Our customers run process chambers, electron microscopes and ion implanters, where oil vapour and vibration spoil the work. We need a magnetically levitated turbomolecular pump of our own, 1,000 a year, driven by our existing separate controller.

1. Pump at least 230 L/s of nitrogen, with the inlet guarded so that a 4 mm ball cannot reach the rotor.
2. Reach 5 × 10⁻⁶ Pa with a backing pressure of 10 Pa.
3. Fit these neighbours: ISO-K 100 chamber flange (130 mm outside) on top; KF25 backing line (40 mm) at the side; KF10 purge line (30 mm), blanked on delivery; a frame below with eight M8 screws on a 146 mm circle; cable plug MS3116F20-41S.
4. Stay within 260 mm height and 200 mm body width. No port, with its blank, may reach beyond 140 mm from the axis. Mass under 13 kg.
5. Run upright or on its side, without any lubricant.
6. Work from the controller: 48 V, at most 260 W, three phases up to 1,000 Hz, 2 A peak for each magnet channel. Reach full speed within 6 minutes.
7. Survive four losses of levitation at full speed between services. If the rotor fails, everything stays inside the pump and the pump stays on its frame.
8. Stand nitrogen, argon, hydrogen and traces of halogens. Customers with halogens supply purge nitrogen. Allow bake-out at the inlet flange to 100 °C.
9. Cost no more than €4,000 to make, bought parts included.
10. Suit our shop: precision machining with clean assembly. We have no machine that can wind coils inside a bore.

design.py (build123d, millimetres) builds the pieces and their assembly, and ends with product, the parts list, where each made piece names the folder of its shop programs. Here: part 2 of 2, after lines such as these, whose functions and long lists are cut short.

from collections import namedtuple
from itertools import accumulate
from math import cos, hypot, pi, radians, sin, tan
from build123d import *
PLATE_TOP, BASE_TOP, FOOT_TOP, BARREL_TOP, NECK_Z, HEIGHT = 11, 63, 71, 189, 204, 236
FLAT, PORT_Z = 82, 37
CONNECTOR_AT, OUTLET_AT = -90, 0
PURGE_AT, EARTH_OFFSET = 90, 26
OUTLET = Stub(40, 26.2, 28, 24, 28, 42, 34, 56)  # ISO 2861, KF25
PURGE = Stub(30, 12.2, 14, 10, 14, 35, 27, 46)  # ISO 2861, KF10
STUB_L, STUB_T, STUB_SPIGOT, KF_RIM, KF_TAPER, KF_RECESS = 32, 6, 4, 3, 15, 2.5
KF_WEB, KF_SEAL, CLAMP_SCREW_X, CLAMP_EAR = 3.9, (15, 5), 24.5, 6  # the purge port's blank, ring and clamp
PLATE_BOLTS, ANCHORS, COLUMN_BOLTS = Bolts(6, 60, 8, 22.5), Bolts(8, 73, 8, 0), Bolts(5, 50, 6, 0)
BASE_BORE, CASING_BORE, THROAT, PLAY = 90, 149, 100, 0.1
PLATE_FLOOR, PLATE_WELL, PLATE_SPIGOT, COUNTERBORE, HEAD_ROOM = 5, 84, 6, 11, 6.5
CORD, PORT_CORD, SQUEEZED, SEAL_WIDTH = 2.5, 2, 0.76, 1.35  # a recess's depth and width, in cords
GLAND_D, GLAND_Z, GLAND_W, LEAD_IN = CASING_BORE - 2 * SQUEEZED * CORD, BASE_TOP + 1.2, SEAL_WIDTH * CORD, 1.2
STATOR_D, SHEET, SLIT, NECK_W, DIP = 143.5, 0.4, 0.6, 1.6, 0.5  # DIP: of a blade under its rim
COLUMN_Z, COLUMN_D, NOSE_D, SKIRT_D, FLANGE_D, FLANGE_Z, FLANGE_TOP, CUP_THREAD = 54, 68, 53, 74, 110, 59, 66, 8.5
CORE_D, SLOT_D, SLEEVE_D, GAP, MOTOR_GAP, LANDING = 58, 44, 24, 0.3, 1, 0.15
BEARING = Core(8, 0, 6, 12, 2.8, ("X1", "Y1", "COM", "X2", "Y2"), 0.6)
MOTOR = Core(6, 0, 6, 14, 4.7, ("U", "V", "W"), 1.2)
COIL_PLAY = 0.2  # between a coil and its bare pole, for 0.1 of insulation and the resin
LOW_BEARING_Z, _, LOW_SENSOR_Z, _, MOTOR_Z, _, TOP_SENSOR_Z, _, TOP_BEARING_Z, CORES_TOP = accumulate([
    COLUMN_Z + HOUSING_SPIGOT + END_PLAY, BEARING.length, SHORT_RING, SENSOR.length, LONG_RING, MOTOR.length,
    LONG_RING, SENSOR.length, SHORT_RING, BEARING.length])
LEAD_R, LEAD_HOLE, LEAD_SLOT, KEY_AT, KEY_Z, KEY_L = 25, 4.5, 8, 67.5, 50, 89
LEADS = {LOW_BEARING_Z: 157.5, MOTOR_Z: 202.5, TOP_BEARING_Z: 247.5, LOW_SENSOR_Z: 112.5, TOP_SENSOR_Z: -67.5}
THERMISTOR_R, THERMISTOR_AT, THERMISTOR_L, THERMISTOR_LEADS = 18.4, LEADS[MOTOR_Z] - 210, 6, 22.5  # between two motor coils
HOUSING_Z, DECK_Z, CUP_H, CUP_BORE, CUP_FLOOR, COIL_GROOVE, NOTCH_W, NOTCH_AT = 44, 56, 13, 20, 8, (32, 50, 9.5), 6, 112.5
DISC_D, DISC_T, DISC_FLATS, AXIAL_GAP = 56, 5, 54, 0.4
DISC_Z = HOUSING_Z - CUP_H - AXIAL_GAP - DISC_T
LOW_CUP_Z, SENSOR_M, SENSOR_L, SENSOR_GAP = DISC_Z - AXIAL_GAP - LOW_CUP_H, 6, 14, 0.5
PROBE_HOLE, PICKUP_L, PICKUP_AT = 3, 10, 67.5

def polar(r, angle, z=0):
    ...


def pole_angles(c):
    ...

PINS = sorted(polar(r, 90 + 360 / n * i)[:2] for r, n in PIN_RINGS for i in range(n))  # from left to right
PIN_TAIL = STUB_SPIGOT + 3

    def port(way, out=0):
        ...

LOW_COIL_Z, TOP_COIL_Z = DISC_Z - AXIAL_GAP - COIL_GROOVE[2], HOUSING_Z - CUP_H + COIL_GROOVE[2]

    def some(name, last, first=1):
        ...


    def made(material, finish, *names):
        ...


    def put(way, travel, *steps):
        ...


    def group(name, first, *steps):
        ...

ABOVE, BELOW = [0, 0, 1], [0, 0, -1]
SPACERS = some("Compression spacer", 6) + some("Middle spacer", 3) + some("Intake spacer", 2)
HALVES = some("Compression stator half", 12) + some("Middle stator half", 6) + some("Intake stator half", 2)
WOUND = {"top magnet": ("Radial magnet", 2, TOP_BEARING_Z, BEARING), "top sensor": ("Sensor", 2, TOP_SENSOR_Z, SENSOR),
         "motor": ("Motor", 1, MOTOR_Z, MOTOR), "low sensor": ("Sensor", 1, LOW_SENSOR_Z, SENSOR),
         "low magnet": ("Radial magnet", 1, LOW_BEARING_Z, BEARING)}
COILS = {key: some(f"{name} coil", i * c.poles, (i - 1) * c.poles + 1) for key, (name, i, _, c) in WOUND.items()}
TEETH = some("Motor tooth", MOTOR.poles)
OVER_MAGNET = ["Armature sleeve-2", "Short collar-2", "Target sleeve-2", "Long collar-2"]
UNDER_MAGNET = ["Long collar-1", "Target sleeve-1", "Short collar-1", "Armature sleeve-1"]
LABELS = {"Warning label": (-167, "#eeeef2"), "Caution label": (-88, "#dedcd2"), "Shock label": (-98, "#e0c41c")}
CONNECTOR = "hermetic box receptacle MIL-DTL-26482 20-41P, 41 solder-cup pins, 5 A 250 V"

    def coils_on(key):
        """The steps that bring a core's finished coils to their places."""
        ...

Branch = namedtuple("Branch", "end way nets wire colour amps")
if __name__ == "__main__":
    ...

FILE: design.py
    RACEWAY_R, RACEWAY_Z, LACING_Z, ANCHOR_Z, POWER_AT, SIGNAL_AT = (SKIRT_D + BASE_BORE) / 4, 51, 41, 20.5, 180, 0

    def round_skirt(start, end, z):
        """From where a lead comes out, up and along the raceway to its lacing."""
        n = max(2, round(abs(end - start) / 20))
        return [polar(RACEWAY_R, start + (end - start) * k / n, z + (RACEWAY_Z - z) * k / (n - 1)) for k in range(1, n)]

    def pin_name(key, net):
        """The cores stand turned; at the connector X1 pulls toward +x, Y1 toward +y, and both sensors read alike."""
        _, _, z, c = WOUND[key]
        ways = ("X1", "Y1", "X2", "Y2") if c == BEARING else ("OSCA", "OSCB")
        name = ways[(ways.index(net) + round((LEADS[z] + c.start) * len(ways) / 360)) % len(ways)] if net in ways else net
        return f"{net}>{key} {name}"

    def from_column(a, lacing):
        return [polar(LEAD_R, a, DECK_Z), polar(SKIRT_D / 2 - 4, a, HOUSING_Z + 4), *round_skirt(a, lacing, RACEWAY_Z)]

    def from_board(key, lacing, *wire):
        name, i, z, c = WOUND[key]
        end = {"board": f"{name} board-{i}", "ref": "J1", "out": BELOW, "after": f"{name} board-{i}"}
        return Branch(end, from_column(LEADS[z], lacing), [pin_name(key, net) for net in c.leads], *wire)

    def from_part(on, r, a, z, way, *wire, out=None):
        end = {"on": on, "by": "solder" if "coil" in on else "lead", "after": on,
               "at": polar(r, a, z), "out": out or polar(1, a), "row": polar(1, a + 90), "pitch": 1}
        return Branch(end, way, (f"{on} A", f"{on} B"), *wire)

    def from_cup(on, z, colour):
        """Long enough to lay the cup beside the shaft for a change of bearings. The coil that is uppermost carries the weight."""
        way = [polar(SKIRT_D / 2 - 1, NOTCH_AT, z), *round_skirt(NOTCH_AT, POWER_AT, z)]
        return from_part(on, COIL_GROOVE[1] / 2 - COIL_PLAY, NOTCH_AT, z, way, "AWG26", colour, 0.8)

    POWER = {"motor": from_board("motor", POWER_AT, "AWG20", "red", 4),
             "top magnet": from_board("top magnet", POWER_AT, "AWG26", "blue", 1.6),
             "low magnet": from_board("low magnet", POWER_AT, "AWG26", "yellow", 1.6),
             "lift coil": from_cup("Axial coil-1", TOP_COIL_Z - 3, "orange"),
             "pull coil": from_cup("Axial coil-2", LOW_COIL_Z + 7, "green")}
    SIGNALS = {"top sensor": from_board("top sensor", SIGNAL_AT, "AWG28", "blue", 0.06),
               "low sensor": from_board("low sensor", SIGNAL_AT, "AWG28", "yellow", 0.06),
               "axial sensor": from_part("Axial sensor-1", SENSOR_M / 2, 45, PLATE_FLOOR + 2,
                                         [polar(32, 45, PLATE_FLOOR + 2), polar(39.5, 45, LOW_CUP_Z + 4), polar(RACEWAY_R, 40, PORT_Z),
                                          *round_skirt(45, SIGNAL_AT, PORT_Z)], "AWG28", "orange", 0.03),
               "pick-up": from_part("Speed pick-up-1", DISC_D / 2 + SENSOR_GAP + PICKUP_L, PICKUP_AT, DISC_Z + DISC_T / 2,
                                    round_skirt(PICKUP_AT, SIGNAL_AT, DISC_Z), "AWG28", "green", 0.01),
               "thermistor": from_part("Thermistor-1", THERMISTOR_R, THERMISTOR_AT, MOTOR_Z + 4,
                                       [polar(SLOT_D / 2, THERMISTOR_AT + 8, MOTOR_Z - 2.5), polar(LEAD_R, THERMISTOR_LEADS, LOW_SENSOR_Z + 4),
                                        *from_column(THERMISTOR_LEADS, SIGNAL_AT)], "AWG28", "red", 0.01, out=BELOW)}
    FREE_LENGTH = dict(zip([*POWER, *SIGNALS], (75, 145, 45, 80, 90, 135, 130, 110, 80, 95)))
    STRIPES = "white", "black", "brown", "grey", "violet"

    def loom(name, branches, lacing, pins, cover):
        """Twisted branches, and a trunk whose bight lets the connector be soldered outside the base."""
        side = cos(radians(lacing))
        sag = lacing - side * 22
        rise = [polar(RACEWAY_R, lacing - side * a, z) for a, z in ((40, 27), (55, PORT_Z + 3), (72, PORT_Z + 2))]
        leads = [(net, f"{key}.{n + 1}", f"{b.wire} PTFE {b.colour}-{STRIPES[n]}", b.amps) for key, b in branches.items() for n, net in enumerate(b.nets)]
        return {"name": name, "after": "@axial sensor",  # the cores' leads are threaded earlier, as they are stacked
                "ends": {**{key: b.end for key, b in branches.items()},
                         "socket": {"on": f"Connector pin-{pins[0]}", "by": "solder", "at": [7 * side, PIN_TAIL - FLAT, PORT_Z],
                                    "out": polar(-1, CONNECTOR_AT), "fitted_in_place": True,
                                    "pins": {str(n): (port(CONNECTOR_AT, -PIN_TAIL) * Pos(PINS[n - 1])).position for n in pins}}},
                "holds": {"lacing": {"at": polar(RACEWAY_R, lacing, LACING_Z), "along": BELOW},
                          "anchor": {"by": "glue", "on": "Base-1", "at": polar(RACEWAY_R + 1.3, sag, ANCHOR_Z), "along": polar(1, sag - side * 90),
                                     "after": "Connector screw-4"}},
                "runs": [*[{"via": [key, FREE_LENGTH[key], *b.way, "lacing"], "cover": "twisted"} for key, b in branches.items()],
                         {"via": ["lacing", 30, "anchor", 84, *rise, [6 * side, -BASE_BORE / 2 - 7, PORT_Z], "socket"], "cover": cover}],
                "wires": [[net, end, f"socket.{pin}", wire, amps] for (net, end, wire, amps), pin in zip(leads, pins)]}

    # The pins between the two looms are earthed in the controller, and a drain wire joins one to the pigtail of the signals' copper braid
    LOOMS = [loom("Power loom", POWER, POWER_AT, range(1, 18), "twisted"), loom("Signal loom", SIGNALS, SIGNAL_AT, range(41, 26, -1), "grey braid")]

    LOOMS[1]["ends"]["braid"] = {"by": "splice", "at": polar(RACEWAY_R, SIGNAL_AT - 14, RACEWAY_Z + 4), "along": polar(1, SIGNAL_AT + 76)}
    LOOMS[1]["runs"].append(["braid", 20, "lacing"])
    LOOMS[1]["wires"].append(["screen", "braid.1", "socket.27", "AWG28 PTFE black", 0.01])

    product = {
        "name": "Magnetically levitated turbomolecular pump",
        "yearly": 1000,
        "pieces": {
            **made("stainless steel 304", "stainless steel", "Casing", "Outlet stub", "Purge stub", "Inlet screen", "Retainer", "Gap ring"),
            **made("aluminium 6061-T6", "#857b6d nickel", "Base"),
            **made("aluminium 6061-T6", "nickel", "Column", "Compression spacer", "Middle spacer", "Intake spacer"),
            **made("aluminium 6061-T6", "aluminium", "Bottom plate", "Bearing housing", "Short distance ring", "Long distance ring"),
            **made("aluminium 5052-H32", "nickel", "Compression stator half", "Middle stator half", "Intake stator half"),
            **made("aluminium 7075-T6", "nickel", "Rotor"),
            **made("stainless steel 420", "stainless steel", "Shaft", "Stop sleeve", "Target screw"),
            **made("stainless steel 430", "stainless steel", "Upper cup", "Lower cup", "Thrust disc"),
            **made("stainless spring steel 301", "stainless steel", "Spring ring"),
            **made("titanium grade 5", "titanium", "Magnet can", "Short collar", "Long collar", "Lock collar"),
            **made("G10 laminate", "green plastic", "Key rod"),
            **made("electrical steel NO20", "steel", "Radial magnet core", "Sensor core", "Motor core", "Motor tooth", "Armature sleeve", "Target sleeve"),
            **made("copper winding", "copper", "Radial magnet coil", "Sensor coil", "Motor coil", "Axial coil"),
            **made("FR4", "green plastic", "Radial magnet board", "Sensor board", "Motor board"),
            **{name: {"bought": size, "finish": "stainless steel", "material": "stainless steel 304"} for name, size in {
                "Casing screw": "ISO4762 M5x20", "Casing washer": "ISO7089 M5", "Plate screw": "ISO4762 M6x16",
                "Stub screw": "ISO4762 M4x14", "Earth screw": "ISO4762 M4x8", "Earth washer": "ISO7089 M4",
                "Connector screw": "ISO7045 M3x8", "Column screw": "ISO4762 M5x16 A2 vented",
                "Retainer screw": "ISO4762 M3x8 A2 vented", "Cup screw": "ISO4762 M4x50 A2 vented",
                "Upper cup screw": "ISO4762 M3x16 A2 vented", "Cup dowel": "ISO2338 3x30", "Sensor nut": "ISO4035 M6x0.5",
                "Rotor screw": "ISO4762 M4x16",  # solid: their heads part the inlet from the fore-vacuum, into which their holes are vented
                "Balance screw": "ISO4026 M3x4 A2 vented, self-locking", "Disc balance screw": "ISO4026 M3x4",
                "Lock washer": "DIN127 M5", "Clamp screw": "ISO4762 M4x16", "Clamp nut": "ISO4032 M4",
                "Centring ring": "KF10 centring ring", "Blank flange": "KF10 blank flange", "Clamp half": "KF10/16 bolted clamp"}.items()},
            **{f"{name} O-ring": {"bought": f"ORING {bore}x{cord}", "material": "rubber FKM", "finish": "black rubber"}
               for name, bore, cord in (("Casing", round(GLAND_D), CORD), ("Plate", BASE_BORE, CORD), ("Blank", *KF_SEAL),
                                        ("Port", OUTLET.port, PORT_CORD), ("Purge", PURGE.port, PORT_CORD))},
            **{name: {"bought": f"self-adhesive polyester {name.lower()}", "material": "PET", "finish": f"{colour} plastic"}
               for name, (_, colour) in LABELS.items()},
            "Upper touchdown bearing": {"bought": "BEARING 6805 hybrid, dry", "finish": "stainless steel"},
            "Lower touchdown bearing": {"bought": "BEARING 6802 hybrid, dry, matched pair", "finish": "stainless steel"},  # preloaded when clamped to 10 over the pair
            "Connector shell": {"bought": CONNECTOR, "finish": "#7d7560 nickel", "material": "stainless steel 304"},
            "Connector insert": {"bought": CONNECTOR, "finish": "black plastic", "grams": 18},
            "Connector pin": {"bought": CONNECTOR, "finish": "nickel", "grams": 0.2},
            "Motor magnet": {"bought": "SmCo ring magnet 22.03 x 18 x 16, ground, magnetised across", "finish": "steel", "grams": 17},
            "Axial sensor": {"bought": "inductive gap sensor M6x0.5 x 14, 40 kHz, 0.1 W, with leads", "finish": "stainless steel", "grams": 2,
                             "threads": [{"male": True, "d": 6, "pitch": 0.5, "from": [0, 0, 0], "to": [0, 0, SENSOR_L]}]},
            "Speed pick-up": {"bought": "inductive speed sensor 2.9 x 10, 0.01 W, with leads", "finish": "stainless steel", "grams": 0.2},
            "Thermistor": {"bought": "NTC thermistor probe 10k, 2.9 x 6, with leads", "finish": "stainless steel", "grams": 0.2}},
        "bodies": {"frame": ["Base-1"],
                   "rotor": ["Shaft-1", "Rotor-1", *some("Rotor screw", 6), *some("Balance screw", 3), *OVER_MAGNET, *UNDER_MAGNET,
                             "Motor magnet-1", "Magnet can-1", "Lock collar-1", "Stop sleeve-1", "Thrust disc-1", "Target screw-1",
                             *some("Disc balance screw", 2)]},
        "joins": [*[[name, "Shaft-1", "press"] for name in ("Rotor-1", "Lock collar-1", "Thrust disc-1")],
                  *[[name, "Shaft-1", "glue"] for name in OVER_MAGNET + UNDER_MAGNET + ["Motor magnet-1"]],
                  ["Magnet can-1", "Motor magnet-1", "press"],
                  *[[f"{name} core-{i}", "Column-1", "press"] for name, i, *_ in WOUND.values()],
                  *[[name, "Bearing housing-1", "press"] for name in ["Column-1"] + some("Cup dowel", 2)],
                  ["Key rod-1", "Bearing housing-1", "glue"], *[[tooth, "Motor core-1", "glue"] for tooth in TEETH],
                  *[join for key, (name, i, _, c) in WOUND.items() for k, coil in enumerate(COILS[key])
                    for join in ([coil, TEETH[k] if c == MOTOR else f"{name} core-{i}", "glue"], [coil, f"{name} board-{i}", "solder"])],
                  *[[name, "Shaft-1", "glue"] for name in some("Rotor screw", 6) + ["Target screw-1"]],  # thread lock, in the fore-vacuum
                  *[[name, "Thrust disc-1", "glue"] for name in some("Disc balance screw", 2)],  # balancing decides number and places
                  ["Axial coil-1", "Upper cup-1", "glue"], ["Axial coil-2", "Lower cup-1", "glue"],
                  ["Speed pick-up-1", "Gap ring-1", "glue"], ["Thermistor-1", "Motor coil-3", "glue"],
                  *[[half, flange, "clamp"] for half in some("Clamp half", 2) for flange in ("Purge stub-1", "Blank flange-1")],
                  ["Spring ring-1", "Casing-1", "snap"], *[[f"{name}-1", "Casing-1", "glue"] for name in LABELS]],
        # Cores, coils, boards and leads are vacuum-potted round a mandrel, which keeps the bore free and the cores in line
        "fills": [{"in": "Column-1", "of": "epoxy potting", "litres": 0.09}],
        # The rotor floats on this axis and touches nothing while the magnets are powered
        "joints": [{"name": "spin", "type": "hinge", "on": "frame", "moves": "rotor", "at": [0, 0, MOTOR_Z], "axis": ABOVE}],
        "order": [
            *[group(f"wound {tooth}", tooth, *put(polar(1, LEADS[MOTOR_Z] + a), 15, coil))
              for tooth, coil, a in zip(TEETH, COILS["motor"], pole_angles(MOTOR))],
            *[group(key, f"{name} core-{i}", *coils_on(key), *put(BELOW, 10, f"{name} board-{i}")) for key, (name, i, *_) in WOUND.items()],
            group("housing", "Bearing housing-1", *put(BELOW, 15, some("Cup dowel", 2))),
            group("column", "Column-1",  # it stands on its nose on a hot plate, and each core is seated before the next goes in
                  *put(BELOW, 100, "@top magnet", "Key rod-1", "Short distance ring-2", "@top sensor", "Long distance ring-2", "@motor",
                       "Long distance ring-1", "@low sensor", "Short distance ring-1", "@low magnet", "@housing"),
                  *put(ABOVE, 15, "Upper touchdown bearing-1", "Retainer-1", some("Retainer screw", 4))),
            group("magnet", "Motor magnet-1", *put(ABOVE, 20, "Magnet can-1")),
            group("rotor", "Shaft-1", *put(BELOW, 130, *OVER_MAGNET, "@magnet", *UNDER_MAGNET, "Lock collar-1"),
                  *put(ABOVE, 110, "Rotor-1"), *put(ABOVE, 30, some("Rotor screw", 6), some("Balance screw", 3))),
            group("upper axial", "Upper cup-1", *put(BELOW, 15, "Axial coil-1")),
            group("lower axial", "Lower cup-1", *put(ABOVE, 15, "Axial coil-2")),
            group("gap ring", "Gap ring-1", *put(polar(1, PICKUP_AT), 15, "Speed pick-up-1")),
            group("axial sensor", "Axial sensor-1", *put(ABOVE, 15, "Sensor nut-1")),
            {"put": ["Base-1"]},
            *put(ABOVE, 110, "@column", some("Column screw", 6)), *put(ABOVE, 150, "@rotor"),
            *put(BELOW, 55, *some("Lower touchdown bearing", 2), "@upper axial", some("Upper cup screw", 2), "Stop sleeve-1", "Thrust disc-1",
                 "Target screw-1", some("Disc balance screw", 2), "@gap ring", "@lower axial", some("Cup screw", 4), "@axial sensor"),
            *put(polar(1, CONNECTOR_AT), 30, "Port O-ring-1", ["Connector shell-1", "Connector insert-1", *some("Connector pin", len(PINS))],
                 some("Connector screw", 4)),
            *put(BELOW, 30, "Plate O-ring-1", "Bottom plate-1", some("Plate screw", 8)),
            *put(polar(1, OUTLET_AT), 45, "Port O-ring-2", "Outlet stub-1", some("Stub screw", 4)),
            *put(polar(1, PURGE_AT), 45, "Purge O-ring-1", "Purge stub-1", some("Stub screw", 8, 5), "Earth washer-1", "Earth screw-1",
                 "Centring ring-1", "Blank O-ring-1", "Blank flange-1"),
            *put(ABOVE, 25, "Clamp half-1", some("Clamp screw", 2)), *put(BELOW, 16, "Clamp half-2", some("Clamp nut", 2)),
            *put(ABOVE, 130, "Casing O-ring-1", SPACERS[0]),
            *[step for i, spacer in enumerate(SPACERS[1:]) for step in (
                *[{"put": [HALVES[2 * i + k]], "path": [[0, 0, DIP + PLAY], polar(80, 90 * i + 90 + 180 * k)]} for k in (0, 1)],
                *put(ABOVE, 120, spacer))],
            *put(ABOVE, 180, "Casing-1", some("Casing washer", 8), some("Lock washer", 8), some("Casing screw", 8)),  # crosswise, to 2 N m
            *put(ABOVE, 20, "Inlet screen-1"), {"put": ["Spring ring-1"], "in_place": "opened"},
            *[step for name, (way, _) in LABELS.items() for step in put(polar(1, way), 30, f"{name}-1")]],
        "harnesses": LOOMS,
        "show": [{"move": {"spin": 180}, "seconds": 2}, {"move": {"spin": 1440}, "seconds": 4, "steady": True}],
        # A separate controller feeds, fuses and steers the motor and the magnets
        "spec": {"size": [None, None, HEIGHT], "grams": 11000, "rpm": 48000, "volts": 48, "watts": 230, "mbar": 1e-8, "bake_c": 120,
                 "mates": [["Casing-1", "ISO-K100 flange", [0, 0, HEIGHT], ABOVE],
                           ["Outlet stub-1", "KF25 flange", polar(FLAT + STUB_L, OUTLET_AT, PORT_Z), polar(1, OUTLET_AT)],
                           ["Purge stub-1", "KF10 flange", polar(FLAT + STUB_L, PURGE_AT, PORT_Z), polar(1, PURGE_AT)],
                           ["Bottom plate-1", f"PCD {2 * ANCHORS.r}"]],
                 "vacuum": ["Casing-1", "Base-1", "Bottom plate-1", "Outlet stub-1", "Purge stub-1", "Blank flange-1",
                            "Connector shell-1", "Connector insert-1"],
                 "wetted": ["Casing-1", "Inlet screen-1", "Spring ring-1", "Rotor-1", "Base-1", "Column-1", "Outlet stub-1", *SPACERS, *HALVES,
                            "Shaft-1", *some("Rotor screw", 6), *some("Balance screw", 3), *some("Column screw", 6),
                            "Casing O-ring-1", "Port O-ring-2"],
                 "meets": ["N2", "Ar", "H2"],
                 "flows": [{"of": "nitrogen", "in": [0, 0, HEIGHT - 2], "out": polar(FLAT + STUB_L - 4, OUTLET_AT, PORT_Z)},
                           {"of": "nitrogen", "in": polar(FLAT + STUB_L - 4, PURGE_AT, PORT_Z),
                            "out": polar(FLAT + STUB_L - 4, OUTLET_AT, PORT_Z)}]}}
    product["pieces"]["Spring ring"]["flexible"] = True
